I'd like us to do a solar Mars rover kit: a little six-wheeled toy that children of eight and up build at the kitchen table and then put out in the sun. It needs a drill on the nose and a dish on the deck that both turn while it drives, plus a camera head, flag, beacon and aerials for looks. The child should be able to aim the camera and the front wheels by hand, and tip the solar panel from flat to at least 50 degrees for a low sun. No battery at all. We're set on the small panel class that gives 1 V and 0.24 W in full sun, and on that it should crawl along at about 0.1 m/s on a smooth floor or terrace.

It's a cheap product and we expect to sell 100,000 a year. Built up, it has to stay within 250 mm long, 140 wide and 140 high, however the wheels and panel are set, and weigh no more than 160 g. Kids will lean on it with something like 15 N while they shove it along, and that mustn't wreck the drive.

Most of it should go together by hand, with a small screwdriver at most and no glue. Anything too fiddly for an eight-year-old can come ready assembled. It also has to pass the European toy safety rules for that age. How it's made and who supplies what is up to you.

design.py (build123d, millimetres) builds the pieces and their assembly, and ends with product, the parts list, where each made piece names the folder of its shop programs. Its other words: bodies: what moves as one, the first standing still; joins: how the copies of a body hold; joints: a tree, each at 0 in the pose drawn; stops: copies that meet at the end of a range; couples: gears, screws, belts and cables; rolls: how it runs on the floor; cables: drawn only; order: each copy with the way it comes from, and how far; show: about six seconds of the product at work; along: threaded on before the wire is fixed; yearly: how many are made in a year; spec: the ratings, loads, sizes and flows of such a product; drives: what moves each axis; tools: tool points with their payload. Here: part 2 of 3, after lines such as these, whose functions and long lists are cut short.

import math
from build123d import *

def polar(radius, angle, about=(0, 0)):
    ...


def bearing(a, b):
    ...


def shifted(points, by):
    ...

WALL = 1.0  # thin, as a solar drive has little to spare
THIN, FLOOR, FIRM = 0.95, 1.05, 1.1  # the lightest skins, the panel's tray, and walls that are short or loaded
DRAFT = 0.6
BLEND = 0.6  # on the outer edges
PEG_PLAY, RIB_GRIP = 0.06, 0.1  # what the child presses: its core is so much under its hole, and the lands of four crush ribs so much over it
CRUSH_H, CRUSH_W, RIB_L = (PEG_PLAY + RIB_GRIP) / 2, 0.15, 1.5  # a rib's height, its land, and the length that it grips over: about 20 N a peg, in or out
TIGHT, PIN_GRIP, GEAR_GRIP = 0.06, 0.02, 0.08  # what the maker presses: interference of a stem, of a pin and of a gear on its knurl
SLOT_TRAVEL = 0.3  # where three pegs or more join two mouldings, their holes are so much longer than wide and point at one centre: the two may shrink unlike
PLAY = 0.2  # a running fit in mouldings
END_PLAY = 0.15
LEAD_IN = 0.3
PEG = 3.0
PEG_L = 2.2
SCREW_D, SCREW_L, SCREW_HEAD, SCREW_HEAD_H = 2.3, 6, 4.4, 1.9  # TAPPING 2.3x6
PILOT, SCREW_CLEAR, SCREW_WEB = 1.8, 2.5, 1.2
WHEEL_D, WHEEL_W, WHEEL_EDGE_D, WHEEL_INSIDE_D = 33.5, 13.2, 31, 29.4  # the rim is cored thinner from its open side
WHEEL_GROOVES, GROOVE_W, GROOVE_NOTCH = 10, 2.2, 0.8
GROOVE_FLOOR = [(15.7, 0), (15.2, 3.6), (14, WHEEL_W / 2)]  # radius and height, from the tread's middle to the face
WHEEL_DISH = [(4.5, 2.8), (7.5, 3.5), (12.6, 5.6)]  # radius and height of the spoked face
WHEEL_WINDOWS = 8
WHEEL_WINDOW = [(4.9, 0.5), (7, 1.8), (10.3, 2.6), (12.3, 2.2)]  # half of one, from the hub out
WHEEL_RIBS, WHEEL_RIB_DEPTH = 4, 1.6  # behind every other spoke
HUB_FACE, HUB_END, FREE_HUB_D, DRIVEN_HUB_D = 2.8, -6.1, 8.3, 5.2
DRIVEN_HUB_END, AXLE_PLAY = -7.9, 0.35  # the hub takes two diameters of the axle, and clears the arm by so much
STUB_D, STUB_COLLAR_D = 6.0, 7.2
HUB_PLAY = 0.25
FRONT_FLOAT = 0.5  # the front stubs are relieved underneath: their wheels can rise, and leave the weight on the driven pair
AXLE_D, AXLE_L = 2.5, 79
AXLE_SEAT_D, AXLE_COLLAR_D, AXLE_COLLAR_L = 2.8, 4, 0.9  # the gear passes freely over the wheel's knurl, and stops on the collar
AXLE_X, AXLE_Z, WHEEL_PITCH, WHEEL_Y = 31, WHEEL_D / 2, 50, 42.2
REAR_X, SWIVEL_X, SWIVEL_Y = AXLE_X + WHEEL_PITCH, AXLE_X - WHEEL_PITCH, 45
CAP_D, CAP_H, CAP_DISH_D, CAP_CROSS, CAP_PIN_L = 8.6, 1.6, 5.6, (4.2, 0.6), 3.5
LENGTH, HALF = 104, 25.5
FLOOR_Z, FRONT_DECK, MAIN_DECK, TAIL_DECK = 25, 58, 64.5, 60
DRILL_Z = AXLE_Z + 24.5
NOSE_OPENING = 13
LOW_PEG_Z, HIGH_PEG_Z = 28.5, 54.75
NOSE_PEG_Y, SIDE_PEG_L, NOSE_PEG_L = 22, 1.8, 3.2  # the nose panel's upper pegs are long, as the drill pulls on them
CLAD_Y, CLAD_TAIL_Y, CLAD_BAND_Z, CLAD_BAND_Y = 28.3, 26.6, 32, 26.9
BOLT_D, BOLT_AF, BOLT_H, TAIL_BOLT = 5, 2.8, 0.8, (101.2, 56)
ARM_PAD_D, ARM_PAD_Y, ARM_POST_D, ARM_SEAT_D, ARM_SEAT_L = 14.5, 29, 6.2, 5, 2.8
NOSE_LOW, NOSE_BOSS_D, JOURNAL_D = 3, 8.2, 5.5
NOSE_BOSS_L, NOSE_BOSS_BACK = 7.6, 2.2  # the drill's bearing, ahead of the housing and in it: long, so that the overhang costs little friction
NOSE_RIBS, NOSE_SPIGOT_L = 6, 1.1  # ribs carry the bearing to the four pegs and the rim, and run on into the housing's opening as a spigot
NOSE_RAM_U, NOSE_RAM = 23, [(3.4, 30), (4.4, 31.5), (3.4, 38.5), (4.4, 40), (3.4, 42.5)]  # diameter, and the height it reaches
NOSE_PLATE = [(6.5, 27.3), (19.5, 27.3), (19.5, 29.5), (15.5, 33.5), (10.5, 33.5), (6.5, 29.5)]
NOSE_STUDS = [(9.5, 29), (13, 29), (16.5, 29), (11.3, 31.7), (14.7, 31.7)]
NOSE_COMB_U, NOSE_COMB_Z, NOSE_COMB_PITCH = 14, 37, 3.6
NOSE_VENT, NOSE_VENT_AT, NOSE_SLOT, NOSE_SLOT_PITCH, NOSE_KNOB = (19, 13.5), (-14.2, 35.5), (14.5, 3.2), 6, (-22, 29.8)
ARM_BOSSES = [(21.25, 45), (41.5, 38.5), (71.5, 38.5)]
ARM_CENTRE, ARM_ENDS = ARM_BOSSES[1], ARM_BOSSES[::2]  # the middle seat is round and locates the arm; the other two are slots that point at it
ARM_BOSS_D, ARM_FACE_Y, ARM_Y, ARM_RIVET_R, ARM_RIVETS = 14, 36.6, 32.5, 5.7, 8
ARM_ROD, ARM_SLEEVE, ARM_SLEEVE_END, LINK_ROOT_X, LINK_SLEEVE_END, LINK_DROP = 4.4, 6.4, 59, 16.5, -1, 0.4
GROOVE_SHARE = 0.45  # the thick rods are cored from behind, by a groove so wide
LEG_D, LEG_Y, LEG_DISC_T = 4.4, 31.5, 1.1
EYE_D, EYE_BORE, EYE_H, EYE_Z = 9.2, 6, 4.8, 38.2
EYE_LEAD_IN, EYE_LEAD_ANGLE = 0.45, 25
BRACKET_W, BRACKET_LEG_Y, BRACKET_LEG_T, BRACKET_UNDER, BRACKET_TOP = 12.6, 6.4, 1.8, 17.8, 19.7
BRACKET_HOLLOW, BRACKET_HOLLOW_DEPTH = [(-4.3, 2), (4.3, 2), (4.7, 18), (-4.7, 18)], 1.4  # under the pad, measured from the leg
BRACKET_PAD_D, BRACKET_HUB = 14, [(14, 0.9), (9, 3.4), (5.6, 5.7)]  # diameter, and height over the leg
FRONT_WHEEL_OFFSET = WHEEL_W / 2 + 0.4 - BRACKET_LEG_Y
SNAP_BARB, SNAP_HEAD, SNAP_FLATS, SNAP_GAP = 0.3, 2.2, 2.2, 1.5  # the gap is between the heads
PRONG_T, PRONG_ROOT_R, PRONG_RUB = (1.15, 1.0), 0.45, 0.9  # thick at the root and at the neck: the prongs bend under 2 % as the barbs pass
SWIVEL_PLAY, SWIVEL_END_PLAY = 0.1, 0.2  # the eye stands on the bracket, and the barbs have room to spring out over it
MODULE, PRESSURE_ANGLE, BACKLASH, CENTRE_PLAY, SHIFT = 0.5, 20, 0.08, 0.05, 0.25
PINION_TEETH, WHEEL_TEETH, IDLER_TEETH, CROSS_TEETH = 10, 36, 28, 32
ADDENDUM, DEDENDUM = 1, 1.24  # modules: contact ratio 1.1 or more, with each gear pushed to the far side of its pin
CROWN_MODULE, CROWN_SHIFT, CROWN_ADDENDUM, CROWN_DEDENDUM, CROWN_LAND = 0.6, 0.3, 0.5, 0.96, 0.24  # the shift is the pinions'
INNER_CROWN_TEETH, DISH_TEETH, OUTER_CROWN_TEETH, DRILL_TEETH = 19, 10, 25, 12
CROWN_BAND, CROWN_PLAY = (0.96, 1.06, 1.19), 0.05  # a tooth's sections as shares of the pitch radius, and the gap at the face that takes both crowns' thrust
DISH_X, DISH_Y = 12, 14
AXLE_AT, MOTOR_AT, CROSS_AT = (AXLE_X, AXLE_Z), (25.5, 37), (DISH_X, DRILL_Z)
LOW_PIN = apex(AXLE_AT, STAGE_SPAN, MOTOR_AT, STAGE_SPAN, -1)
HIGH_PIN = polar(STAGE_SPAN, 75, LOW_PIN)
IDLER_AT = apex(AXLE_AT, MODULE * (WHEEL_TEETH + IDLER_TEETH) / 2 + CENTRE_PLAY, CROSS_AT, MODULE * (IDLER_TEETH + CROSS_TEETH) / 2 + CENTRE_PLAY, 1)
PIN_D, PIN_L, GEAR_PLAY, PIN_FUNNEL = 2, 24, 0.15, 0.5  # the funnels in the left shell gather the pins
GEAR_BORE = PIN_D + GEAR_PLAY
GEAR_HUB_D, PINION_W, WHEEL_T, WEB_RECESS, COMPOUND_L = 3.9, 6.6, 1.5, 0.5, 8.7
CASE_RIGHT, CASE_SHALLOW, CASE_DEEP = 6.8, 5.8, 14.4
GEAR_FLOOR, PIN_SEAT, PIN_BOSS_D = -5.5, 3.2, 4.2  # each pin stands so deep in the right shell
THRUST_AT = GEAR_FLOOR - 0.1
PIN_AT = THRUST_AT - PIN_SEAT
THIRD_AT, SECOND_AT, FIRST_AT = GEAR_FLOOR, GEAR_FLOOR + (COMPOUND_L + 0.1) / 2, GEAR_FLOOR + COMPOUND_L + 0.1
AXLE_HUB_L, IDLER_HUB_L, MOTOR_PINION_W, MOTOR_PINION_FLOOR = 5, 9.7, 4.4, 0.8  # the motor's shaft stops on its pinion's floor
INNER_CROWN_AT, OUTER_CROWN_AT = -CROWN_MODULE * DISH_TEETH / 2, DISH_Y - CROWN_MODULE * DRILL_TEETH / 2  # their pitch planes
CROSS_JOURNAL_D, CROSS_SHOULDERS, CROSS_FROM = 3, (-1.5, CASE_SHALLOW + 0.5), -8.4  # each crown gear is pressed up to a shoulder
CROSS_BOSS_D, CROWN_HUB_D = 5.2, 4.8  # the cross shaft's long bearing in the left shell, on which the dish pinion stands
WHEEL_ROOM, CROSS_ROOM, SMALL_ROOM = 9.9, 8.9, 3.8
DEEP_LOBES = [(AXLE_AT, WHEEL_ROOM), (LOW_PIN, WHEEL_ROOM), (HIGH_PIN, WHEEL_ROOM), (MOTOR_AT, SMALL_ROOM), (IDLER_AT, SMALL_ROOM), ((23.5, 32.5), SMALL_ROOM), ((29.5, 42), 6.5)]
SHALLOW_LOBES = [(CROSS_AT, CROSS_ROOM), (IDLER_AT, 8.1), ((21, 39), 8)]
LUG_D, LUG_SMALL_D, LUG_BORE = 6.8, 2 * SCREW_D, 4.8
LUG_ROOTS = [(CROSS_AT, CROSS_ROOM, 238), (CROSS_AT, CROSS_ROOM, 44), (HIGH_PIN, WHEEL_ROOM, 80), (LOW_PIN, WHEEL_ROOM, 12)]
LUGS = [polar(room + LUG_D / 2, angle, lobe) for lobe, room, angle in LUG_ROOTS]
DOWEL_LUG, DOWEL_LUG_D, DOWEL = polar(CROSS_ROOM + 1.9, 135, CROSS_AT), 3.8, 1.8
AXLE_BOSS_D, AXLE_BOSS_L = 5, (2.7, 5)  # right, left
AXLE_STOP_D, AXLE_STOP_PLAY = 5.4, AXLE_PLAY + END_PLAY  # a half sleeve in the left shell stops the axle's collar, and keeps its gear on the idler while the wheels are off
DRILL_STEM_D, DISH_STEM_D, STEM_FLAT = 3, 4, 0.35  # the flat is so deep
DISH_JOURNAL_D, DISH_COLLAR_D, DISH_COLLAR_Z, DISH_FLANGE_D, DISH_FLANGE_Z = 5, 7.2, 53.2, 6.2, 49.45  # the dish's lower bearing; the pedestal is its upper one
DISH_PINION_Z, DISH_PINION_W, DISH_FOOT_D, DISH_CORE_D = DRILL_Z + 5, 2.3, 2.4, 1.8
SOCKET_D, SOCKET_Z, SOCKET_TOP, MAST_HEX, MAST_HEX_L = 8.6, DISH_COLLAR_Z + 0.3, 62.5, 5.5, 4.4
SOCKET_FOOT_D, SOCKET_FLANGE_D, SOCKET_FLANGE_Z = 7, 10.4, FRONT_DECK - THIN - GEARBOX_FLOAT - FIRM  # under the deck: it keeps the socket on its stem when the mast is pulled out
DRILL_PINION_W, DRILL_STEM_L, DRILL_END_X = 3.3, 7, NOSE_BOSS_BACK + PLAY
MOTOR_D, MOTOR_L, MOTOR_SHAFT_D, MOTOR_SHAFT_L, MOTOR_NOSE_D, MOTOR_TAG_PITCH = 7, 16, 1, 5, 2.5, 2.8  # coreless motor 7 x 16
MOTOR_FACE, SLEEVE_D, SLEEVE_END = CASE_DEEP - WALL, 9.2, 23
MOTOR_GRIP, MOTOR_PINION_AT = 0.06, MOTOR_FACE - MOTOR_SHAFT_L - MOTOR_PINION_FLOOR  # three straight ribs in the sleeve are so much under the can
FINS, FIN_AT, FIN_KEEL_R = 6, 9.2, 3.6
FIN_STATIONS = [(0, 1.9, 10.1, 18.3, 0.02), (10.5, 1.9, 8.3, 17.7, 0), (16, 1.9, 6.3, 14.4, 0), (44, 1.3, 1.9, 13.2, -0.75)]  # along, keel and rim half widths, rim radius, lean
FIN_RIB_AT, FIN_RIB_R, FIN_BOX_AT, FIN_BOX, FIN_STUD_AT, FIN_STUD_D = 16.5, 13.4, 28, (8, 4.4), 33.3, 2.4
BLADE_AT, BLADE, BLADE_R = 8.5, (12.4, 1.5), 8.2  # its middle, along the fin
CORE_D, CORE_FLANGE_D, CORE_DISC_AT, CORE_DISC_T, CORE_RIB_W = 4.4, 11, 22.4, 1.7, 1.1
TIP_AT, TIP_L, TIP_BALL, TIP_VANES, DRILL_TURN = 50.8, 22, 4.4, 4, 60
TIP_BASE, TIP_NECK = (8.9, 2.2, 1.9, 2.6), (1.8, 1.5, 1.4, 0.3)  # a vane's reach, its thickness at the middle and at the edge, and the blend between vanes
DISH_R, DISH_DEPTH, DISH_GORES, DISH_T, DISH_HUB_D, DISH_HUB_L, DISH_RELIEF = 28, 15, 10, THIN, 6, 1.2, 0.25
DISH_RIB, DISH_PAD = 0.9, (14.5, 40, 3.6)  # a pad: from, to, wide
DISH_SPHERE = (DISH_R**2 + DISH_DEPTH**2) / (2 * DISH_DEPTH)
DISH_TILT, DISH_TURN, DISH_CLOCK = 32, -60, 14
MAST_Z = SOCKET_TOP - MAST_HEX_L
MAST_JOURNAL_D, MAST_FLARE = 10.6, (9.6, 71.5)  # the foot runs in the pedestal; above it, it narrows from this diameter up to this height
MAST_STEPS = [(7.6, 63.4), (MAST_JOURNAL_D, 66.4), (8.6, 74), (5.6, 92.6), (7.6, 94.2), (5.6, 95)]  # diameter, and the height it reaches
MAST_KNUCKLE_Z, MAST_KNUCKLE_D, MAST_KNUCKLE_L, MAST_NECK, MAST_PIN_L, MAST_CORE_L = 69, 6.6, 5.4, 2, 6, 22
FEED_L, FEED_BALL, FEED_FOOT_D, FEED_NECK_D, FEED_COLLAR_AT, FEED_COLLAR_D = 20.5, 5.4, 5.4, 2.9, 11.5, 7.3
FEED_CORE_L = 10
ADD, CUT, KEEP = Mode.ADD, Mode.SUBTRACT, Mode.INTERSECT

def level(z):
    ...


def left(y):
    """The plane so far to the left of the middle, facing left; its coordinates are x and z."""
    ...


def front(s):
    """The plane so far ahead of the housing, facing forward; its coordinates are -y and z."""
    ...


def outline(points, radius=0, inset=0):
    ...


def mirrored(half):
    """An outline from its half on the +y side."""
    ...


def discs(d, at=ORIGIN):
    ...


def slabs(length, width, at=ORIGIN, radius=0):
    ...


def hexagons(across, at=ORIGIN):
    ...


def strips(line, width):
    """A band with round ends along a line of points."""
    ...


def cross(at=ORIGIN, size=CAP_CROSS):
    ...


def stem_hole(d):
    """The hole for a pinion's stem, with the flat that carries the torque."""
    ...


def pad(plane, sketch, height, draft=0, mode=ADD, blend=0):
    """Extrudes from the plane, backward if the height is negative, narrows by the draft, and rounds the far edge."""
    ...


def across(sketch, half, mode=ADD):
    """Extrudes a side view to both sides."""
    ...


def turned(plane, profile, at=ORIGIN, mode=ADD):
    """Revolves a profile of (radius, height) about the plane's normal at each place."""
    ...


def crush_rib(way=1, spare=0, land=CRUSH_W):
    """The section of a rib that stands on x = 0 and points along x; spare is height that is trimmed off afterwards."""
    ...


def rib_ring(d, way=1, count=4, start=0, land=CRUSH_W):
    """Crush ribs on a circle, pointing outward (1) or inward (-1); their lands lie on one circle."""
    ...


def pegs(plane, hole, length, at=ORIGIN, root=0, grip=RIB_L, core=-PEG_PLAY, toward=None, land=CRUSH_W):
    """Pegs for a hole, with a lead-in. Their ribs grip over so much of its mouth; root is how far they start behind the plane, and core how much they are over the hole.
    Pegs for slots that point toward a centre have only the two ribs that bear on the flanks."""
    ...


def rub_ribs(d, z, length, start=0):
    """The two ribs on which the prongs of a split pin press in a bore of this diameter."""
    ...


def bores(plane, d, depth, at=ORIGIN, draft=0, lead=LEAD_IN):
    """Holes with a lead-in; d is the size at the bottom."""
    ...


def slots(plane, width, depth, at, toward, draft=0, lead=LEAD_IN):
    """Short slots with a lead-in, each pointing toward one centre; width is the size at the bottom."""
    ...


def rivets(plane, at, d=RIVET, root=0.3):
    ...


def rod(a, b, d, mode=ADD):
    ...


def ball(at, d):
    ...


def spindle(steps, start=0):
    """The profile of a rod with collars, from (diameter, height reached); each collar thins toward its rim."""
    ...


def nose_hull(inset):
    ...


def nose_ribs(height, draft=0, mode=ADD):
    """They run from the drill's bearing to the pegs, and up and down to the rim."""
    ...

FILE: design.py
def make_nose_panel():
    peg_holes = [(u, z) for u in (-NOSE_PEG_Y, NOSE_PEG_Y) for z in (LOW_PEG_Z, HIGH_PEG_Z)]
    with BuildPart() as room:
        add(nose_hull(THIN))
        pad(front(NOSE_LOW - THIN), outline(NOSE_PLATE, inset=FIRM), 0.8)
        pad(front(0), discs(PEG + 2 * FIRM, peg_holes), 5, -1, CUT)
        nose_ribs(5, -DRAFT, CUT)
    with BuildPart() as ram:
        turned(level(0), spindle(NOSE_RAM, NOSE_RAM[0][1] - 1.5), [(-NOSE_LOW + 0.1, -NOSE_RAM_U)])
        pad(front(NOSE_LOW - 0.5), slabs(3 * CLAD_Y, 3 * FRONT_DECK), 5, mode=KEEP)
    with BuildPart() as spigot:
        nose_ribs(-NOSE_SPIGOT_L)
        r = (NOSE_OPENING - PLAY) / 2
        turned(front(0), [(0, 0), (r, 0), (r, LEAD_IN - NOSE_SPIGOT_L), (r - LEAD_IN, -NOSE_SPIGOT_L), (0, -NOSE_SPIGOT_L)], [(0, DRILL_Z)], KEEP)
    with BuildPart() as panel:
        add(nose_hull(0))
        add(ram.part)
        add(room.part, mode=CUT)
        bores(front(0), PEG, SIDE_PEG_L + 0.2, peg_holes[::2])
        bores(front(0), PEG, NOSE_PEG_L + 0.2, peg_holes[1::2])
        face = front(NOSE_LOW)
        pad(face, outline(NOSE_PLATE), 0.9)
        rivets(front(NOSE_LOW + 0.9), NOSE_STUDS)
        pad(face, slabs(2 * NOSE_COMB_PITCH + 2.2, 2.2, [(NOSE_COMB_U, NOSE_COMB_Z)]), 1.6)
        pad(face, slabs(1.8, 6, [(NOSE_COMB_U + k * NOSE_COMB_PITCH, NOSE_COMB_Z + 3) for k in (-1, 0, 1)]), 1.1)
        pad(face, slabs(1.8, 4, [(NOSE_COMB_U + NOSE_COMB_PITCH / 2, NOSE_COMB_Z - 2.5)]), 0.6)
        pad(face, slabs(*NOSE_VENT, [NOSE_VENT_AT]), 0.9)
        slots = [(NOSE_VENT_AT[0], NOSE_VENT_AT[1] + k * NOSE_SLOT_PITCH / 2) for k in (-1, 1)]
        pad(front(NOSE_LOW + 0.9), slabs(*NOSE_SLOT, slots, 1.5), -0.8, mode=CUT)
        pad(face, discs(BOLT_D, [NOSE_KNOB]), 1.6)
        # the drill's bearing
        add(spigot.part)
        pad(front(NOSE_LOW), discs(NOSE_BOSS_D, [(0, DRILL_Z)]), -NOSE_LOW - NOSE_BOSS_BACK, 1)
        pad(front(NOSE_LOW), discs(NOSE_BOSS_D, [(0, DRILL_Z)]), NOSE_BOSS_L - NOSE_LOW, 1)
        bores(front(NOSE_BOSS_L), JOURNAL_D + PLAY, -NOSE_BOSS_L - NOSE_BOSS_BACK, [(0, DRILL_Z)], DRAFT)
    return panel.part


# Running gear

def stub(plane, back, relief=0):
    """A free wheel's stub, with its collar; the plane is the wheel's middle, back is where the stub stands on its arm, and relief is taken off the plane's +y side."""
    top = HUB_FACE + END_PLAY
    pad(plane.offset(back), discs(STUB_COLLAR_D), HUB_END - END_PLAY - back, DRAFT)
    root = STUB_D + 2 * (top - HUB_END) * math.tan(math.radians(DRAFT))
    profile = [(0, back), (root / 2, back), (root / 2, HUB_END), (STUB_D / 2, top - LEAD_IN), (STUB_D / 2 - LEAD_IN, top), (0, top)]
    with BuildPart() as journal:
        turned(plane, profile)
        if relief:
            turned(plane, profile, [(0, -relief)], KEEP)
    add(journal.part)
    bores(plane.offset(top), PEG, -CAP_PIN_L - 0.2)


def wheel_plane(x, side=1):
    """A middle or rear wheel's middle plane, facing outward."""
    return Plane((x, -side * WHEEL_Y, AXLE_Z), x_dir=(1, 0, 0), z_dir=(0, -side, 0))


def rod_groove(a, b, d, start, end):
    """Cores a rod of the arm from behind, between two distances from a."""
    way = (b - a).normalized()
    ends = [(place.X, place.Z) for place in (a + way * (start + GROOVE_SHARE * d / 2), a + way * (end - GROOVE_SHARE * d / 2))]
    floor = Plane(a, x_dir=way, z_dir=way.cross(Vector(0, 1, 0)).cross(way)).offset(-0.22 * d)
    with BuildPart() as groove:
        pad(left(ARM_PAD_Y), strips(ends, GROOVE_SHARE * d + 0.2), 2 * d, 1)
        pad(floor, slabs(LENGTH, LENGTH), LENGTH, mode=KEEP)
    return groove.part


def make_left_arm():
    nose, middle, rear = [Vector(x, -ARM_Y, z) for x, z in ARM_BOSSES]
    eye = Vector(SWIVEL_X, -SWIVEL_Y, EYE_Z + EYE_H / 2 - LINK_DROP)
    root = Vector(LINK_ROOT_X, -ARM_Y, nose.Z - 0.5)
    r, band = ARM_BOSS_D / 2, ARM_Y - LEG_Y
    with BuildPart() as sleeve:
        rod(root, eye, ARM_SLEEVE)
        pad(Plane.YZ.offset(LINK_SLEEVE_END), slabs(2 * LENGTH, 2 * LENGTH), LENGTH, mode=KEEP)
    with BuildPart() as arm:
        turned(left(ARM_Y), [(0, ARM_PAD_Y - ARM_Y), (r - 0.05, ARM_PAD_Y - ARM_Y), (r, -band), (r, 0), (r - 0.1, ARM_FACE_Y - ARM_Y - 0.3), (r - 0.4, ARM_FACE_Y - ARM_Y), (0, ARM_FACE_Y - ARM_Y)], ARM_BOSSES)
        rod(middle, rear, ARM_ROD)
        rod(middle, (ARM_SLEEVE_END, middle.Y, middle.Z), ARM_SLEEVE)
        rod(middle, nose, ARM_SLEEVE - 0.4)
        rod(root, eye + (root - eye).normalized() * EYE_BORE / 3, ARM_ROD)
        add(sleeve.part)
        add(rod_groove(middle, rear, ARM_SLEEVE, r, ARM_SLEEVE_END - middle.X - FIRM), mode=CUT)
        add(rod_groove(middle, nose, ARM_SLEEVE - 0.4, r, (nose - middle).length - r), mode=CUT)
        add(rod_groove(root, eye, ARM_SLEEVE, nose.X - root.X - 1.5, root.X - LINK_SLEEVE_END - 0.5), mode=CUT)
        pad(level(EYE_Z), discs(EYE_D, [(eye.X, eye.Y)]), EYE_H)
        lead = EYE_LEAD_IN / math.tan(math.radians(EYE_LEAD_ANGLE))
        turned(level(EYE_Z), [(0, 0), (EYE_BORE / 2 + EYE_LEAD_IN, 0), (EYE_BORE / 2, lead), (EYE_BORE / 2, EYE_H), (0, EYE_H)], [(eye.X, eye.Y)], CUT)
        for boss, x, short in ((middle, AXLE_X, 2.3), (rear, REAR_X, 2.9)):  # each leg runs on into its collar
            foot_x, foot_z = polar(short, bearing((x, AXLE_Z), (boss.X, boss.Z)), (x, AXLE_Z))
            rod((boss.X, -LEG_Y, boss.Z), (foot_x, -LEG_Y, foot_z), LEG_D)
        pad(left(LEG_Y - LEG_DISC_T / 2), discs(ARM_BOSS_D, [AXLE_AT, (REAR_X, AXLE_Z)]), LEG_DISC_T)
        back, collar_end = LEG_Y - WHEEL_Y + LEG_DISC_T / 2, DRIVEN_HUB_END - AXLE_PLAY
        stub(wheel_plane(REAR_X), back)
        pad(left(LEG_Y - LEG_DISC_T / 2), discs(STUB_D - 2 * WALL, [(REAR_X, AXLE_Z)]), HUB_FACE - CAP_PIN_L - back, 1, CUT)
        pad(wheel_plane(AXLE_X).offset(back), discs(DRIVEN_HUB_D + 1.4), collar_end - back, DRAFT)
        bores(left(LEG_Y - LEG_DISC_T / 2), AXLE_D + PLAY, collar_end - back + LEG_DISC_T, [AXLE_AT])
        # the bosses are cups with a seat for the cladding's post
        ceiling = ARM_FACE_Y - WALL - ARM_PAD_Y
        collar, mouth = ARM_SEAT_D / 2 + WALL, left(ARM_PAD_Y + ceiling - ARM_SEAT_L)
        turned(left(ARM_PAD_Y), [(0, 0), (r - WALL, 0), (r - WALL - 0.15, ceiling), (collar, ceiling), (collar, ceiling - ARM_SEAT_L), (0, ceiling - ARM_SEAT_L)], ARM_BOSSES, CUT)
        bores(mouth, ARM_SEAT_D, ARM_SEAT_L, [ARM_CENTRE])
        slots(mouth, ARM_SEAT_D, ARM_SEAT_L, ARM_ENDS, ARM_CENTRE)
        bores(left(ARM_FACE_Y), PEG + PLAY, -WALL, ARM_BOSSES)
        rivets(left(ARM_FACE_Y), [polar(ARM_RIVET_R, 360 * k / ARM_RIVETS, boss) for boss in ARM_BOSSES for k in range(ARM_RIVETS)], 1.3)
    return arm.part


def make_right_arm():
    with BuildPart() as arm:
        add(mirror(make_left_arm(), Plane.XZ, mode=Mode.PRIVATE))
    return arm.part


def bracket_underside():
    """The top plate thins away from the leg."""
    return Plane((0, -BRACKET_LEG_Y, BRACKET_UNDER + 0.08), x_dir=(1, 0, 0), z_dir=(0, *polar(1, 90 + DRAFT)))


def snap_slot(seat, eye_top):
    """The side view of the slot between the prongs: round at its root, wide at their necks and narrow between their heads."""
    pin = (EYE_BORE - SWIVEL_PLAY) / 2
    half = [(pin - PRONG_T[0], seat + 0.1), (pin - PRONG_T[1], eye_top - PRONG_RUB), (SNAP_GAP / 2, eye_top + 0.5), (SNAP_GAP / 2, eye_top + 2 * SNAP_HEAD)]
    with BuildSketch() as slot:
        Polygon(*half, *((-x, z) for x, z in reversed(half)), align=None)
        fillet(slot.vertices().sort_by(Axis.Y)[:4], PRONG_ROOT_R)
    return slot.sketch

def make_bracket():
    """The origin is on the swivel's axis at the wheel's height; the leg is on the -y side."""
    outside, seat = BRACKET_LEG_Y + BRACKET_LEG_T, EYE_Z - AXLE_Z
    eye_top, pin, r = seat + EYE_H + SWIVEL_END_PLAY, (EYE_BORE - SWIVEL_PLAY) / 2, BRACKET_PAD_D / 2
    barb, lean = EYE_BORE / 2 + SNAP_BARB, math.tan(math.radians(DRAFT))
    with BuildPart() as barbs:
        turned(level(eye_top), [(0, 0), (EYE_BORE / 2, 0), (barb, 0.08), (barb, 0.35), (pin - 0.5, SNAP_HEAD - 0.3), (0, SNAP_HEAD - 0.3)])
        pad(level(eye_top), slabs(BRACKET_W, SNAP_FLATS), SNAP_HEAD, 5, KEEP)
    with BuildPart() as bracket:
        pad(left(0), slabs(BRACKET_W, BRACKET_TOP - BRACKET_UNDER, [(0, (BRACKET_TOP + BRACKET_UNDER) / 2)]), BRACKET_LEG_Y, DRAFT)
        head = [(pin, eye_top + 0.4), (pin - 0.6, eye_top + SNAP_HEAD - 0.5), (pin - 1.4, eye_top + SNAP_HEAD), (0, eye_top + SNAP_HEAD)]
        turned(level(0), [(0, BRACKET_UNDER), (r, BRACKET_UNDER), (r, seat - 1), (r - 0.8, seat - 0.1), (pin + EYE_LEAD_IN, seat), (pin + 0.25, seat), (pin + 0.07, seat + 0.12), (pin, seat + 0.4), *head])
        add(barbs.part)
        rub_ribs(EYE_BORE, eye_top - PRONG_RUB, PRONG_RUB + 0.05)
        pad(bracket_underside(), slabs(3 * r, 3 * r, [(0, 1.5 * r)]), -1, mode=CUT)
        pad(bracket_underside().offset(-0.2), outline(BRACKET_HOLLOW, 3), BRACKET_HOLLOW_DEPTH + 0.2, mode=CUT)
        leg = BRACKET_TOP - BRACKET_LEG_Y * lean
        pad(left(BRACKET_LEG_Y), slabs(BRACKET_W - 2 * BRACKET_LEG_Y * lean, leg, [(0, leg / 2)]), BRACKET_LEG_T, DRAFT, blend=BLEND)
        under = -BRACKET_LEG_T
        for d, height in BRACKET_HUB:
            turned(left(outside), [(0, under), (d / 2, under), (d / 2, height - 0.4), (d / 2 - 0.4, height), (0, height)])
            under = height
        rivets(left(outside + BRACKET_HUB[0][1]), [polar(ARM_RIVET_R, 360 * k / ARM_RIVETS) for k in range(ARM_RIVETS)], 1.3)
        stub(Plane((0, FRONT_WHEEL_OFFSET, 0), x_dir=(1, 0, 0), z_dir=(0, 1, 0)), -BRACKET_LEG_Y - FRONT_WHEEL_OFFSET, FRONT_FLOAT)
        pocket = discs(2 * (r - FIRM)) - discs(STUB_COLLAR_D) - slabs(STUB_D, r, [(0, r / 2)])  # on the wheel's side, under the stub's way to the leg
        pad(left(BRACKET_LEG_Y), pocket, BRACKET_LEG_T + BRACKET_HUB[0][1] - FIRM, mode=CUT)
        core_from = CAP_PIN_L - FRONT_WHEEL_OFFSET - HUB_FACE - END_PLAY
        pad(left(core_from), discs(PEG - 0.1), outside + BRACKET_HUB[-1][1] - 1.5 - core_from, DRAFT, CUT)  # the stub is cored on into the hub
        for way in (1, -1):
            pad(left(0), snap_slot(seat, eye_top), way * barb, -DRAFT, CUT)
    return bracket.part


def wheel_blank(hub_d, hub_end):
    """Rim, spoked face and a solid hub; the face is toward +z."""
    half, edge, inside = WHEEL_W / 2, WHEEL_EDGE_D / 2, WHEEL_INSIDE_D / 2
    with BuildSketch() as section:
        with BuildLine():
            ThreePointArc((edge, -half), (WHEEL_D / 2, 0), (edge, half))
            Polyline((edge, half), (WHEEL_DISH[-1][0] + 0.3, half), *reversed(WHEEL_DISH), (0, HUB_FACE), (0, hub_end), (hub_d / 2, hub_end), (hub_d / 2 + 0.12, HUB_FACE - 1.2),
                     *((r + 0.2, z - FIRM) for r, z in WHEEL_DISH[1:]), (inside - 0.12, half - 1.3), (inside, -half), (edge, -half))
        make_face()
    middle, shoulder, end = GROOVE_FLOOR
    with BuildSketch() as groove:
        with BuildLine():
            ThreePointArc(*GROOVE_FLOOR)
            Polyline(end, (WHEEL_D, half), (WHEEL_D, -half), (inside - 1, -half), (inside - 1, GROOVE_NOTCH - half), (middle[0] - 0.07, GROOVE_NOTCH - half), middle)
        make_face()
    with BuildPart() as notch:
        across(groove.sketch, GROOVE_W)
        extrude(Plane.YZ * outline([(side * (GROOVE_W / 2 + 0.12 * abs(k)), side * k * half) for side in (1, -1) for k in (-1, 0, 1)]), amount=2 * WHEEL_D, both=True, mode=KEEP)
    with BuildPart() as backing:
        across(outline([(inside + 0.3, 0.5), (inside - 0.05, 0.5), *shifted([shoulder, end], (-WALL, -0.3)), (inside + 0.3, half - 0.3)]), GROOVE_W)
        pad(level(half), slabs(2 * WHEEL_D, GROOVE_W + 2 * THIN + 0.1), -half, DRAFT, KEEP)
    with BuildPart() as rib:
        back = [(hub_d / 2 - 0.3, HUB_FACE - 0.6), *((r, z - 0.6) for r, z in WHEEL_DISH[1:])]
        across(outline([*back, (back[-1][0], back[-1][1] - 0.7), (back[0][0], HUB_FACE - FIRM - WHEEL_RIB_DEPTH)]), THIN / 2)
    with BuildPart() as wheel:
        turned(level(0), section.sketch)
        with PolarLocations(0, WHEEL_GROOVES):
            add(backing.part)
            add(notch.part, mode=CUT)
        with PolarLocations(0, WHEEL_WINDOWS):
            pad(level(0), outline(mirrored(WHEEL_WINDOW), 0.45), half, mode=CUT)
        with PolarLocations(0, WHEEL_RIBS, 180 / WHEEL_WINDOWS):
            add(rib.part)
    return wheel.part


def make_free_wheel():
    with BuildPart() as wheel:
        add(wheel_blank(FREE_HUB_D, HUB_END))
        bores(level(HUB_END), STUB_D + HUB_PLAY, HUB_FACE - HUB_END, draft=DRAFT)
    return wheel.part


def make_driven_wheel():
    with BuildPart() as wheel:
        add(wheel_blank(DRIVEN_HUB_D, DRIVEN_HUB_END))
        floor = AXLE_L / 2 - WHEEL_Y
        bores(level(DRIVEN_HUB_END), AXLE_D + PEG_PLAY, floor - DRIVEN_HUB_END)
        pad(level(floor), rib_ring(AXLE_D + PEG_PLAY, -1), -2 * RIB_L - LEAD_IN)  # the axle's knurl bites into these ribs
        bores(level(HUB_FACE), PEG, -CAP_PIN_L - 0.3)
    return wheel.part


def make_cap():
    r = CAP_D / 2
    with BuildPart() as cap:
        turned(level(0), [(0, 0), (r, 0), (r, CAP_H - 0.6), (r - 0.5, CAP_H), (CAP_DISH_D / 2 + 0.3, CAP_H), (CAP_DISH_D / 2, CAP_H - 0.25), (0, CAP_H - 0.1)])
        pad(level(CAP_H), cross(), -0.7, mode=CUT)
        pegs(level(0), PEG, -CAP_PIN_L, grip=RIB_L + 0.8)  # on the arms it grips behind their face
    return cap.part


# Gearbox: its pieces lie with x and y as the rover's x and z, and +z toward the rover's left

def involute(angle):
    return math.tan(angle) - angle


def half_tooth(teeth, shift, r, module):
    """Half the angle, in radians, that a tooth takes up at the radius r."""
    pitch, alpha = module * teeth / 2, math.radians(PRESSURE_ANGLE)
    thick = module * (math.pi / 2 + 2 * shift * math.tan(alpha)) - BACKLASH / 2
    return thick / (2 * pitch) + involute(alpha) - involute(math.acos(min(pitch * math.cos(alpha) / r, 1)))


def tip_radius(teeth, shift, module=MODULE):
    return module * (teeth / 2 + shift + ADDENDUM)


def spur(teeth, shift, module=MODULE):
    """An involute spur gear's outline, with a tooth on +x."""
    tip, root = tip_radius(teeth, shift, module), module * (teeth / 2 + shift - DEDENDUM)
    start = max(root, module * teeth / 2 * math.cos(math.radians(PRESSURE_ANGLE)))
    radii = [start, (start + tip) / 2, tip]
    edges, step = [], 360 / teeth
    for k in range(teeth):
        rise, fall, after = ([polar(r, n * step + way * math.degrees(half_tooth(teeth, shift, r, module))) for r in (root, *radii)] for n, way in ((k, -1), (k, 1), (k + 1, -1)))
        edges += [Edge.make_three_point_arc(*rise[1:]), Edge.make_line(rise[-1], fall[-1]), Edge.make_three_point_arc(*fall[:0:-1]), Edge.make_line(fall[0], after[0])]
        if start > root:
            edges += [Edge.make_line(*rise[:2]), Edge.make_line(*fall[:2])]
    with BuildSketch() as sketch:
        make_face(edges)
    return sketch.sketch


def crown_teeth(teeth, pinion_teeth):
    """Face teeth for a pinion, about the pitch plane z = 0; the pressure angle grows from the inside out, and the tip falls where it would be sharp."""
    sections, pinion_r, root = [], CROWN_MODULE * pinion_teeth / 2, -CROWN_DEDENDUM - 0.05
    for share in CROWN_BAND:
        running, half_pitch = pinion_r * share, math.pi * CROWN_MODULE * share / 2
        slope = math.tan(math.acos(math.cos(math.radians(PRESSURE_ANGLE)) / share))
        half = half_pitch - running * half_tooth(pinion_teeth, CROWN_SHIFT, running, CROWN_MODULE) - BACKLASH
        rolling = pinion_r - running
        tip = min(CROWN_ADDENDUM, rolling + (half - CROWN_LAND / 2) / slope)
        flank = [(min(half - (z - rolling) * slope, half_pitch - CROWN_LAND / 2), z) for z in (root, tip)]
        sections.append(Plane.YZ.offset(CROWN_MODULE * teeth / 2 * share) * outline([*flank, *((-y, z) for y, z in reversed(flank))]))
    tooth = loft(sections, ruled=True, mode=Mode.PRIVATE)
    with PolarLocations(0, teeth):
        add(tooth)


def web(z, way, hub_d, rim_r):
    """Thins a wheel between its hub and its rim; the mould's gate lies in this hollow, off the faces that run."""
    inner, outer = hub_d / 2 + 0.4, rim_r - 1.8
    turned(level(z), [(inner, 0), (outer, 0), (outer - 0.3, way * WEB_RECESS), (inner + 0.3, way * WEB_RECESS)], mode=CUT)


def make_compound_gear():
    with BuildPart() as gear:
        pad(level(0), spur(PINION_TEETH, SHIFT), PINION_W)
        pad(level(PINION_W), spur(WHEEL_TEETH, -SHIFT), WHEEL_T)
        pad(level(PINION_W + WHEEL_T), discs(GEAR_HUB_D), COMPOUND_L - PINION_W - WHEEL_T)
        web(PINION_W + WHEEL_T, -1, GEAR_HUB_D, MODULE * WHEEL_TEETH / 2)
        bores(level(0), GEAR_BORE, COMPOUND_L)
    return gear.part


def make_axle_gear():
    with BuildPart() as gear:
        pad(level(0), spur(WHEEL_TEETH, -SHIFT), WHEEL_T)
        pad(level(WHEEL_T), discs(AXLE_BOSS_D), AXLE_HUB_L - WHEEL_T, DRAFT)
        web(0, 1, AXLE_BOSS_D, MODULE * WHEEL_TEETH / 2)
        bores(level(AXLE_HUB_L), AXLE_SEAT_D - GEAR_GRIP, -AXLE_HUB_L)
    return gear.part


def make_idler():
    with BuildPart() as gear:
        pad(level(0), spur(IDLER_TEETH, SHIFT), WHEEL_T)
        pad(level(WHEEL_T), discs(GEAR_HUB_D + 0.2), IDLER_HUB_L - WHEEL_T, DRAFT)
        web(0, 1, AXLE_BOSS_D, MODULE * IDLER_TEETH / 2)
        bores(level(0), GEAR_BORE, IDLER_HUB_L)
    return gear.part


def make_inner_crown():
    """The origin is on the crown's pitch plane."""
    back, hub_top = GEAR_FLOOR - INNER_CROWN_AT, CROSS_SHOULDERS[0] - INNER_CROWN_AT
    with BuildPart() as gear:
        pad(level(back), spur(CROSS_TEETH, -SHIFT), -CROWN_DEDENDUM - back)
        crown_teeth(INNER_CROWN_TEETH, DISH_TEETH)
        pad(level(-CROWN_DEDENDUM), discs(CROWN_HUB_D), hub_top + CROWN_DEDENDUM, DRAFT)
        web(back, 1, AXLE_BOSS_D, CROWN_MODULE * INNER_CROWN_TEETH / 2 * CROWN_BAND[-1])
        bores(level(hub_top), PIN_D - GEAR_GRIP, back - hub_top)
    return gear.part


def make_outer_crown():
    """The origin is on the crown's pitch plane."""
    hub_end, rim = CROSS_SHOULDERS[1] - OUTER_CROWN_AT, CROWN_MODULE * OUTER_CROWN_TEETH / 2 * CROWN_BAND[-1] + 0.1
    with BuildPart() as gear:
        pad(level(-CROWN_DEDENDUM), discs(2 * rim), -WHEEL_T)
        crown_teeth(OUTER_CROWN_TEETH, DRILL_TEETH)
        pad(level(-CROWN_DEDENDUM), discs(CROWN_HUB_D), hub_end + CROWN_DEDENDUM, DRAFT)
        pad(level(-CROWN_DEDENDUM), discs(CROWN_HUB_D), CROWN_DEDENDUM)
        web(-CROWN_DEDENDUM - WHEEL_T, 1, CROWN_HUB_D, rim)
        bores(level(hub_end), PIN_D - GEAR_GRIP, -hub_end)
    return gear.part


def make_motor_pinion():
    with BuildPart() as gear:
        pad(level(0), spur(PINION_TEETH, SHIFT), MOTOR_PINION_W)
        pad(level(MOTOR_PINION_FLOOR), discs(MOTOR_SHAFT_D - 0.01) & hexagons(MOTOR_SHAFT_D - 0.07), MOTOR_PINION_W, mode=CUT)  # six flats in the bore yield to the shaft
        bores(level(MOTOR_PINION_W), MOTOR_SHAFT_D - 0.01, -2 * LEAD_IN)
    return gear.part


def stem(z, d, length, grip, core):
    """A pinion's stem, with its flat."""
    pegs(level(z), d, length, grip=grip, core=core)
    pad(level(z), slabs(d, d, [(d - STEM_FLAT + core / 2, 0)]), length, mode=CUT)


def make_dish_pinion():
    """The origin is under the teeth. Its foot stands on the cross shaft's bearing, and its flange keeps it in the case."""
    foot, flange, shoulder, top = (z - DISH_PINION_Z for z in (DRILL_Z + CROSS_BOSS_D / 2, DISH_FLANGE_Z, SOCKET_Z, MAST_Z))
    with BuildPart() as gear:
        pad(level(0), spur(DISH_TEETH, CROWN_SHIFT, CROWN_MODULE), DISH_PINION_W)
        pegs(level(0), DISH_FOOT_D, foot, grip=0, core=0)
        pad(level(DISH_PINION_W), discs(DISH_FLANGE_D), flange - DISH_PINION_W)
        pad(level(flange), discs(DISH_JOURNAL_D), shoulder - flange, DRAFT)
        stem(shoulder, DISH_STEM_D, top - shoulder, 0, TIGHT)
        pad(level(top), discs(DISH_CORE_D), WALL - top, DRAFT, CUT)
    return gear.part


def make_drill_pinion():
    with BuildPart() as gear:
        pad(level(0), spur(DRILL_TEETH, CROWN_SHIFT, CROWN_MODULE), DRILL_PINION_W)
        stem(DRILL_PINION_W, DRILL_STEM_D, DRILL_STEM_L, 1.5 * RIB_L, -PEG_PLAY)
        pad(level(0), discs(PEG), DRILL_PINION_W - FIRM, 2, CUT)
    return gear.part


def make_dish_socket():
    flange, floor, top = (z - SOCKET_Z for z in (SOCKET_FLANGE_Z, MAST_Z, SOCKET_TOP))
    with BuildPart() as socket:
        pad(level(flange), discs(SOCKET_D), top - flange, DRAFT)
        pad(level(flange), discs(SOCKET_FLANGE_D), WALL, 2)
        pad(level(flange), discs(SOCKET_FOOT_D), -flange, DRAFT)
        pad(level(0), stem_hole(DISH_STEM_D), floor, mode=CUT)
        pad(level(floor), hexagons(MAST_HEX + PEG_PLAY), MAST_HEX_L, -DRAFT, CUT)
        pad(level(floor), rib_ring(MAST_HEX + PEG_PLAY, -1, 3, 30), 1.5 * RIB_L)  # they grip the mast
        turned(level(top), [(0, 0), (MAST_HEX / 2 + 0.6, 0), (MAST_HEX / 2 - 0.1, -0.7), (0, -0.7)], mode=CUT)
    return socket.part


def shaft_profile(steps):
    """The profile of a steel shaft with chamfered ends, from (diameter, length reached)."""
    (first, _), (last, length) = steps[0], steps[-1]
    shoulders = [point for (d, z), (next_d, _) in zip(steps, steps[1:]) for point in ((d / 2, z), (next_d / 2, z))]
    return [(0, 0), (first / 2 - LEAD_IN, 0), (first / 2, LEAD_IN), *shoulders, (last / 2, length - LEAD_IN), (last / 2 - LEAD_IN, length), (0, length)]


def steel_shaft(steps):
    with BuildPart() as shaft:
        turned(level(0), shaft_profile(steps))
    return shaft.part


def axle_steps():
    """From the right end."""
    seat = AXLE_L / 2 - DISH_Y + GEAR_FLOOR
    return [(AXLE_D, seat + 0.5), (AXLE_SEAT_D, seat + AXLE_HUB_L), (AXLE_COLLAR_D, seat + AXLE_HUB_L + AXLE_COLLAR_L), (AXLE_D, AXLE_L)]


def cross_shaft_steps():
    """From the right end."""
    return [(PIN_D, CROSS_SHOULDERS[0] - CROSS_FROM), (CROSS_JOURNAL_D, CROSS_SHOULDERS[1] - CROSS_FROM), (PIN_D, OUTER_CROWN_AT - CROSS_FROM)]


def make_axle():
    """Knurled under the gear and both wheels; the knurls are not drawn."""
    return steel_shaft(axle_steps())


def make_cross_shaft():
    """Knurled under both crown gears; the knurls are not drawn."""
    return steel_shaft(cross_shaft_steps())


def make_gear_pin():
    """ISO 2338, 2 x 24."""
    return steel_shaft([(PIN_D, PIN_L)])


def lobes(deep, shallow, wall, mode):
    for group, height in ((DEEP_LOBES, deep), (SHALLOW_LOBES, shallow)):
        for at, r in group:
            if height > 0 or r > SMALL_ROOM:
                pad(level(0), discs(2 * (r + wall), [at]), height, DRAFT, mode)


def dish_collar(way):
    """This shell's half of the dish shaft's bearing."""
    with BuildPart() as collar:
        rod((DISH_X, DRILL_Z + CROSS_ROOM, 0), (DISH_X, DISH_COLLAR_Z, 0), DISH_COLLAR_D)
        pad(level(0), slabs(LENGTH, 2 * LENGTH), way * DISH_COLLAR_D, mode=KEEP)
    return collar.part


def dish_bore():
    rod((DISH_X, DRILL_Z + CROSS_ROOM - 1, 0), (DISH_X, DISH_COLLAR_Z, 0), DISH_JOURNAL_D + GEAR_PLAY, CUT)


def make_right_gear_case():
    floor, crown_thrust = -CASE_RIGHT + THIN, GEAR_FLOOR - CROWN_PLAY
    with BuildPart() as case:
        lobes(-CASE_RIGHT, -CASE_RIGHT, THIN, ADD)
        pad(level(0), discs(LUG_D, LUGS), -CASE_RIGHT, DRAFT)
        pad(level(0), discs(DOWEL_LUG_D, [DOWEL_LUG]), -CASE_RIGHT, DRAFT)
        add(dish_collar(-1))
        lobes(floor, floor, 0, CUT)
        dish_bore()
        pegs(level(0), DOWEL, PEG_L, [DOWEL_LUG], grip=0, core=PIN_GRIP)  # it only locates: the screws hold
        pad(level(-CASE_RIGHT), discs(LUG_BORE, LUGS), CASE_RIGHT - SCREW_WEB, DRAFT, CUT)
        pad(level(0), discs(SCREW_CLEAR, LUGS), -SCREW_WEB, mode=CUT)
        # thrust faces, and the bosses behind them
        pad(level(floor), discs(AXLE_BOSS_D, [AXLE_AT, LOW_PIN, IDLER_AT]), THRUST_AT - floor)
        pad(level(floor), discs(AXLE_BOSS_D, [CROSS_AT]), crown_thrust - floor)
        pad(level(floor), discs(GEAR_HUB_D, [HIGH_PIN]), SECOND_AT - END_PLAY - floor, DRAFT)
        pad(level(-CASE_RIGHT), discs(PIN_BOSS_D, [LOW_PIN, HIGH_PIN, IDLER_AT]), PIN_AT - THIN + CASE_RIGHT, DRAFT)
        pad(level(-CASE_RIGHT), discs(PIN_BOSS_D, [CROSS_AT]), CROSS_FROM + LEAD_IN + CASE_RIGHT)
        pad(level(-CASE_RIGHT), discs(AXLE_BOSS_D, [AXLE_AT]), -AXLE_BOSS_L[0])
        bores(level(THRUST_AT), PIN_D - PIN_GRIP, -PIN_SEAT, [LOW_PIN, IDLER_AT])
        bores(level(SECOND_AT - END_PLAY), PIN_D - PIN_GRIP, PIN_AT - SECOND_AT + END_PLAY, [HIGH_PIN])
        bores(level(crown_thrust), GEAR_BORE, CROSS_FROM - crown_thrust, [CROSS_AT])
        bores(level(-CASE_RIGHT - AXLE_BOSS_L[0]), AXLE_D + PLAY, AXLE_BOSS_L[0] + CASE_RIGHT + GEAR_FLOOR, [AXLE_AT], DRAFT)
    return case.part


def make_left_gear_case():
    ceiling, pin_end, cross_end = CASE_DEEP - WALL, PIN_AT + PIN_L + 0.1, CROSS_SHOULDERS[0] + END_PLAY
    axle_stop = GEAR_FLOOR + AXLE_HUB_L + AXLE_COLLAR_L + AXLE_STOP_PLAY
    with BuildSketch() as half_sleeve:  # under the axle, away from the compound gears
        with Locations(AXLE_AT):
            Circle(AXLE_STOP_D / 2)
            Circle(AXLE_D / 2 + PLAY, mode=CUT)
            Rectangle(2 * AXLE_STOP_D, AXLE_STOP_D, align=(Align.CENTER, Align.MIN), mode=CUT)
    with BuildPart() as case:
        lobes(CASE_DEEP, CASE_SHALLOW, WALL, ADD)
        for lug, (lobe, room, angle) in zip(LUGS, LUG_ROOTS):
            pad(level(0), strips([polar(room, angle, lobe), lug], LUG_SMALL_D), CASE_SHALLOW, DRAFT)
        pad(level(0), discs(DOWEL_LUG_D, [DOWEL_LUG]), CASE_SHALLOW, DRAFT)
        add(dish_collar(1))
        pad(level(CASE_DEEP), discs(SLEEVE_D, [MOTOR_AT]), SLEEVE_END - CASE_DEEP, DRAFT)
        pad(level(CASE_DEEP), discs(AXLE_BOSS_D, [AXLE_AT]), 2.9)
        pad(level(CASE_DEEP + 2.9), discs(AXLE_BOSS_D, [AXLE_AT]), AXLE_BOSS_L[1] - 2.9, 5)
        pad(level(CASE_DEEP), discs(PIN_BOSS_D, [LOW_PIN, HIGH_PIN, IDLER_AT]), pin_end + THIN - CASE_DEEP)
        lobes(ceiling, CASE_SHALLOW - WALL, 0, CUT)
        dish_bore()
        bores(level(0), DOWEL, PEG_L + 1, [DOWEL_LUG])
        bores(level(0), PILOT - 0.1, CASE_SHALLOW, LUGS, DRAFT)
        for at, gear_top in ((LOW_PIN, FIRST_AT + COMPOUND_L), (HIGH_PIN, SECOND_AT + COMPOUND_L), (IDLER_AT, GEAR_FLOOR + IDLER_HUB_L)):
            pad(level(ceiling), discs(PIN_BOSS_D, [at]), gear_top + END_PLAY - ceiling, DRAFT)
            if at == LOW_PIN:  # pressed in, as it sets the motor pinion's mesh; the other two slide into slots that point at it
                bores(level(gear_top + END_PLAY), PIN_D + PIN_GRIP, pin_end - PIN_SEAT / 2 - gear_top - END_PLAY, [at], DRAFT, PIN_FUNNEL)
                pad(level(pin_end), discs(PIN_D - PIN_GRIP, [at]), -PIN_SEAT, mode=CUT)
            else:
                slots(level(gear_top + END_PLAY), PIN_D + PIN_GRIP, pin_end - gear_top - END_PLAY, [at], LOW_PIN, DRAFT, PIN_FUNNEL - SLOT_TRAVEL / 2)
        pad(level(0), discs(2 * (tip_radius(WHEEL_TEETH, -SHIFT) + 0.35), [LOW_PIN]), FIRST_AT + COMPOUND_L + END_PLAY, mode=CUT)  # the first wheel clears the high pin's boss
        pad(level(CASE_SHALLOW - WALL), discs(CROSS_BOSS_D, [CROSS_AT]), cross_end - CASE_SHALLOW + WALL, DRAFT)
        bores(level(cross_end), CROSS_JOURNAL_D + GEAR_PLAY, CASE_SHALLOW - cross_end, [CROSS_AT], DRAFT)
        bores(level(ceiling), AXLE_D + PLAY, WALL + AXLE_BOSS_L[1], [AXLE_AT], DRAFT)
        pad(level(ceiling + LEAD_IN), half_sleeve.sketch, axle_stop - ceiling - LEAD_IN, DRAFT)
        # the motor is pushed in up to a shoulder that lets its pinion pass
        pad(level(ceiling), discs(2 * SMALL_ROOM + 0.4, [MOTOR_AT]), -THIN)
        pad(level(ceiling), discs(2 * tip_radius(PINION_TEETH, SHIFT) + PLAY, [MOTOR_AT]), -THIN, mode=CUT)
        bores(level(SLEEVE_END), MOTOR_D + 0.02, MOTOR_FACE - SLEEVE_END, [MOTOR_AT], DRAFT)
        pad(Plane((*MOTOR_AT, MOTOR_FACE)), rib_ring(MOTOR_D - MOTOR_GRIP + 2 * CRUSH_H, -1, 3), SLEEVE_END - MOTOR_FACE - 2 * LEAD_IN)
    return case.part


def make_motor():
    """Coreless motor 7 x 16: the front face is z = 0."""
    with BuildPart() as can:
        pad(level(0), discs(MOTOR_D), -MOTOR_L)
        fillet(can.edges().group_by(Axis.Z)[-1], 0.2)
        pad(level(0), discs(MOTOR_NOSE_D), 0.5)
        pad(level(-MOTOR_L), discs(MOTOR_D - 1), 0.4, mode=CUT)
        pad(level(0.5), discs(MOTOR_SHAFT_D + 0.06), 1.5 - MOTOR_L, mode=CUT)
    return can.part


def make_motor_shaft():
    with BuildPart() as shaft:
        pad(level(MOTOR_SHAFT_L), discs(MOTOR_SHAFT_D), 3 - MOTOR_SHAFT_L - MOTOR_L)
        chamfer(shaft.edges().group_by(Axis.Z)[-1], 0.1)
    return shaft.part


def make_screw():
    """TAPPING 2.3x6, pan head."""
    r, head = SCREW_D / 2, SCREW_HEAD / 2
    with BuildPart() as screw:
        turned(level(0), [(0, -SCREW_L), (0.25, -SCREW_L), (r, 0.8 * SCREW_D - SCREW_L), (r, 0), (head, 0), (head, 1.1), (head - 0.75, SCREW_HEAD_H), (0, SCREW_HEAD_H)])
        pad(level(SCREW_HEAD_H), cross(size=(2.4, 0.55)), -1, mode=CUT)
    return screw.part


# Drill: +z runs forward from the housing's front face

def fin_hull(inset):
    """A fin as a solid, x along the drill and z out from its axis; with an inset, the trough in it."""
    sections = []
    for k, (s, keel, half, rim, lean) in enumerate(FIN_STATIONS):
        s += inset * {0: 1.1, len(FIN_STATIONS) - 1: -1.3}.get(k, 0)
        flare = (half - keel) / (rim - FIN_KEEL_R)
        wall = inset * math.hypot(1, flare)
        side = [(keel + flare * inset - wall, FIN_KEEL_R + inset), (half - wall, rim)] + [(half - wall, rim + 1)] * bool(inset)
        sections.append(Face(Wire.make_polygon([(s + lean * (rim - z), y, z) for y, z in side + [(-y, z) for y, z in reversed(side)]])))
    with BuildPart() as hull:
        loft(sections, ruled=True)
    return hull.part

def make_fin():
    top = FIN_STATIONS[0][3]
    with BuildPart() as trough:
        add(fin_hull(THIN))
        pad(level(0), slabs(WALL + 0.3, 2 * top, [(FIN_RIB_AT, 0)]), FIN_RIB_R, DRAFT, CUT)
        pad(level(FIN_KEEL_R), slabs(FIN_RIB_AT, BLADE[1] + 2 * WALL + 0.2, [(FIN_RIB_AT / 2, 0)]), BLADE_R + 0.1 + WALL - FIN_KEEL_R, DRAFT, CUT)
        pad(level(0), slabs(FIN_RIB_AT, top, [(FIN_RIB_AT / 2, 0)]), BLADE_R - 1.2, mode=CUT)
        pad(level(0), slabs(2 * (CORE_DISC_AT - FIN_RIB_AT - 2), top, [(CORE_DISC_AT, 0)]), CORE_FLANGE_D / 2 + WALL, mode=CUT)
        pad(level(0), slabs(FIN_BOX[0] + 0.1, FIN_BOX[1] + 0.1, [(FIN_BOX_AT, 0)]), top, DRAFT, CUT)
        pad(level(0), discs(FIN_STUD_D + 0.3, [(FIN_STUD_AT, 0)]), FIN_STATIONS[-1][3] - 0.5, DRAFT, CUT)
    with BuildPart() as fin:
        add(fin_hull(0))
        add(trough.part, mode=CUT)
        pad(level(top), slabs(FIN_BOX[0] - 2 * WALL, FIN_BOX[1] - 2 * WALL, [(FIN_BOX_AT, 0)]), FIN_KEEL_R + 2 * WALL - top, DRAFT, CUT)
        pad(level(FIN_KEEL_R), slabs(*BLADE, [(BLADE_AT, 0)]), BLADE_R + 0.1 - FIN_KEEL_R, DRAFT, CUT)
        for side in (1, -1):
            for way in (1, -1):
                pad(Plane((BLADE_AT + way * BLADE[0] / 4, side * (BLADE[1] / 2 - 0.04), BLADE_R - RIB_L), x_dir=(0, -side, 0), z_dir=(0, 0, 1)), crush_rib(), RIB_L + LEAD_IN)
        pad(level(FIN_KEEL_R), slabs(CORE_DISC_T + PLAY, top, [(CORE_DISC_AT, 0)]), CORE_FLANGE_D / 2 + 0.1 - FIN_KEEL_R, mode=CUT)
    return fin.part


def fin_plane(k):
    """Where the k-th fin lies on the core."""
    return Plane((0, 0, FIN_AT), x_dir=(0, 0, 1), z_dir=(*polar(1, 360 * k / FINS), 0))


def vanes(reach, middle, edge, blend):
    """A section of the drill's tip: vanes with round edges, blended into each other."""
    with BuildSketch() as section:
        with PolarLocations(0, TIP_VANES):
            add(outline(mirrored([(0, middle / 2), (reach, edge / 2)])))
        fillet(section.vertices().sort_by_distance((0, 0))[:TIP_VANES], blend)
        fillet(section.vertices().sort_by_distance((0, 0))[-2 * TIP_VANES:], 0.45 * edge)
    return section.sketch


def make_drill_core():
    disc = FIN_AT + CORE_DISC_AT
    flare = 2 * (NOSE_BOSS_L + NOSE_BOSS_BACK) * math.tan(math.radians(DRAFT))  # the journal follows its bore's draft
    steps = [(JOURNAL_D + flare, NOSE_BOSS_L + END_PLAY), (CORE_FLANGE_D, FIN_AT - 0.1), (CORE_D, disc - CORE_DISC_T / 2), (CORE_FLANGE_D, disc + CORE_DISC_T / 2), (CORE_D, TIP_AT)]
    with BuildPart() as tip:
        loft([level(TIP_AT - 0.5) * vanes(*TIP_BASE), level(TIP_AT + TIP_L - 1) * vanes(*TIP_NECK)], ruled=True)
        turned(level(0), spindle([(3 * TIP_BASE[0], TIP_AT + 2 * TIP_L)], TIP_AT - 0.3), mode=KEEP)
        ball((0, 0, TIP_AT + TIP_L), TIP_BALL)
    with BuildPart() as core:
        turned(level(0), [(0, -DRILL_END_X), (JOURNAL_D / 2 - LEAD_IN, -DRILL_END_X), (JOURNAL_D / 2, LEAD_IN - DRILL_END_X), *spindle(steps)[2:-3], (CORE_D / 2, TIP_AT), (0, TIP_AT)])
        length = TIP_AT - FIN_AT
        for k in range(FINS):
            pad(fin_plane(k).offset(CORE_D / 2 - 0.5), slabs(length + 0.5, CORE_RIB_W, [(length / 2 - 0.25, 0)]), FIN_KEEL_R - CORE_D / 2 + 0.5)
            pad(fin_plane(k).offset(CORE_D / 2 - 0.5), slabs(BLADE[0] - 0.02, BLADE[1] - 0.02, [(BLADE_AT, 0)]), BLADE_R - CORE_D / 2 + 0.5, DRAFT)
        add(tip.part)
        pad(level(-DRILL_END_X), stem_hole(DRILL_STEM_D), DRILL_STEM_L + 0.5, mode=CUT)
    return core.part


# Dish

def bowl(out, back):
    """The section of a spherical shell between two offsets from the dish's back, from the hub to past the rim."""
    start, end = (math.degrees(math.asin(r / DISH_SPHERE)) - 90 for r in (DISH_HUB_D / 2 - 0.7, DISH_R + 0.9))
    arcs = [[polar(DISH_SPHERE + by, angle, (0, DISH_SPHERE)) for angle in (start, (start + end) / 2, end)] for by in (out, back)]
    with BuildSketch() as section:
        with BuildLine():
            for arc in arcs:
                ThreePointArc(*arc)
            Line(arcs[0][0], arcs[1][0])
            Line(arcs[0][-1], arcs[1][-1])
        make_face()
    return section.sketch


def make_dish():
    start, end, width = DISH_PAD
    gore = 360 / DISH_GORES
    with BuildSketch() as fields:
        with PolarLocations(0, DISH_GORES, gore / 2):
            add(outline([(0, 0), polar(1.3 * DISH_R, -gore / 2), polar(1.3 * DISH_R, gore / 2)], inset=DISH_RIB / 2))
        Circle(DISH_HUB_D * 0.7, mode=CUT)
        with PolarLocations((start + end) / 2, DISH_GORES, gore / 2):
            Rectangle(end - start, width, mode=CUT)
    with BuildPart() as sunk:
        pad(level(-2), fields.sketch, 2 * DISH_DEPTH)
        with Locations((0, 0, DISH_SPHERE)):
            Sphere(DISH_SPHERE, mode=CUT)
    with BuildPart() as dish:
        turned(level(0), bowl(DISH_RELIEF, -DISH_T))
        pad(level(-2), discs(3 * DISH_R) - outline([polar(DISH_R, gore * k) for k in range(DISH_GORES)]), 2 * DISH_DEPTH, mode=CUT)
        add(sunk.part, mode=CUT)  # leaves the ribs and pads on the back
        pad(level(-DISH_HUB_L), discs(DISH_HUB_D), DISH_HUB_L + DISH_T + 0.3)
        bores(level(-DISH_HUB_L), PEG, DISH_HUB_L + DISH_T + 0.3)
    return dish.part


def mast_head():
    """The shoulder of the mast's slanted pin, on which the dish sits."""
    way = Vector(math.sin(math.radians(DISH_TILT)), 0, math.cos(math.radians(DISH_TILT)))
    return Plane(Vector(0, 0, MAST_STEPS[-1][1] - MAST_Z) + way * MAST_NECK, x_dir=(way.Z, 0, -way.X), z_dir=way)


def make_mast():
    foot = MAST_STEPS[1][1]
    arch = discs(MAST_KNUCKLE_D, [(0, MAST_KNUCKLE_Z)]) + outline([(-MAST_KNUCKLE_D / 2, foot - 0.7), (MAST_KNUCKLE_D / 2, foot - 0.7), (MAST_KNUCKLE_D / 2, MAST_KNUCKLE_Z), (-MAST_KNUCKLE_D / 2, MAST_KNUCKLE_Z)])
    with BuildPart() as knuckle:
        extrude(Plane.YZ.shift_origin((0, 0, -MAST_Z)) * arch, amount=MAST_JOURNAL_D, both=True)
        pad(level(foot - 0.6 - MAST_Z), discs(2 * MAST_KNUCKLE_L), 2 * MAST_KNUCKLE_D, 1, KEEP)
    with BuildPart() as mast:
        pad(level(0), hexagons(MAST_HEX), MAST_HEX_L + 0.5)
        chamfer(mast.edges().group_by(Axis.Z)[0], LEAD_IN)
        turned(level(-MAST_Z), spindle(MAST_STEPS, SOCKET_TOP))
        turned(level(-MAST_Z), [(0, foot - 0.5), (MAST_FLARE[0] / 2, foot - 0.5), (MAST_STEPS[2][0] / 2 - 0.1, MAST_FLARE[1]), (0, MAST_FLARE[1])])
        add(knuckle.part)
        pad(mast_head(), discs(MAST_STEPS[-1][0] - 0.3), -MAST_NECK - 1.5)
        pegs(mast_head(), PEG, MAST_PIN_L, grip=MAST_PIN_L - RIB_L)
        pad(level(0), discs(PEG + 0.4), MAST_CORE_L, DRAFT, CUT)  # cored from the foot
    return mast.part


def make_feed_pin():
    def radius(z):
        return (FEED_FOOT_D + (FEED_NECK_D - FEED_FOOT_D) * z / FEED_L) / 2

    low, high, r = FEED_COLLAR_AT - 0.7, FEED_COLLAR_AT + 0.7, FEED_COLLAR_D / 2
    with BuildPart() as pin:
        turned(level(0), [(0, 0), (radius(0), 0), (radius(low), low), (r, low + 0.15), (r, high - 0.15), (radius(high), high), (radius(FEED_L), FEED_L), (0, FEED_L)])
        ball((0, 0, FEED_L), FEED_BALL)
        bores(level(0), PEG, MAST_PIN_L - 1.5)
        pad(level(MAST_PIN_L - 1.5), discs(PEG - 0.6), FEED_CORE_L - MAST_PIN_L + 1.5, 2, CUT)
    return pin.part


# Deck fittings: the origin of each is on the face that it stands on

def plan(x0, x1, half, inset=0, radius=0):
    return slabs(x1 - x0 - 2 * inset, 2 * (half - inset), [((x0 + x1) / 2, 0)], radius)


def block_recess(shape, side_view, border=0):
    """The hollow in a block's front; with a border, the skin behind it too."""
    _, top, height = shape
    with BuildPart() as hollow:
        across(outline(side_view, inset=-border), top[2] + 2)
        pad(level(2 * height), slabs(LENGTH, 2 * (top[2] - 0.8 + border)), -3 * height, 2, KEEP)
    return hollow.part
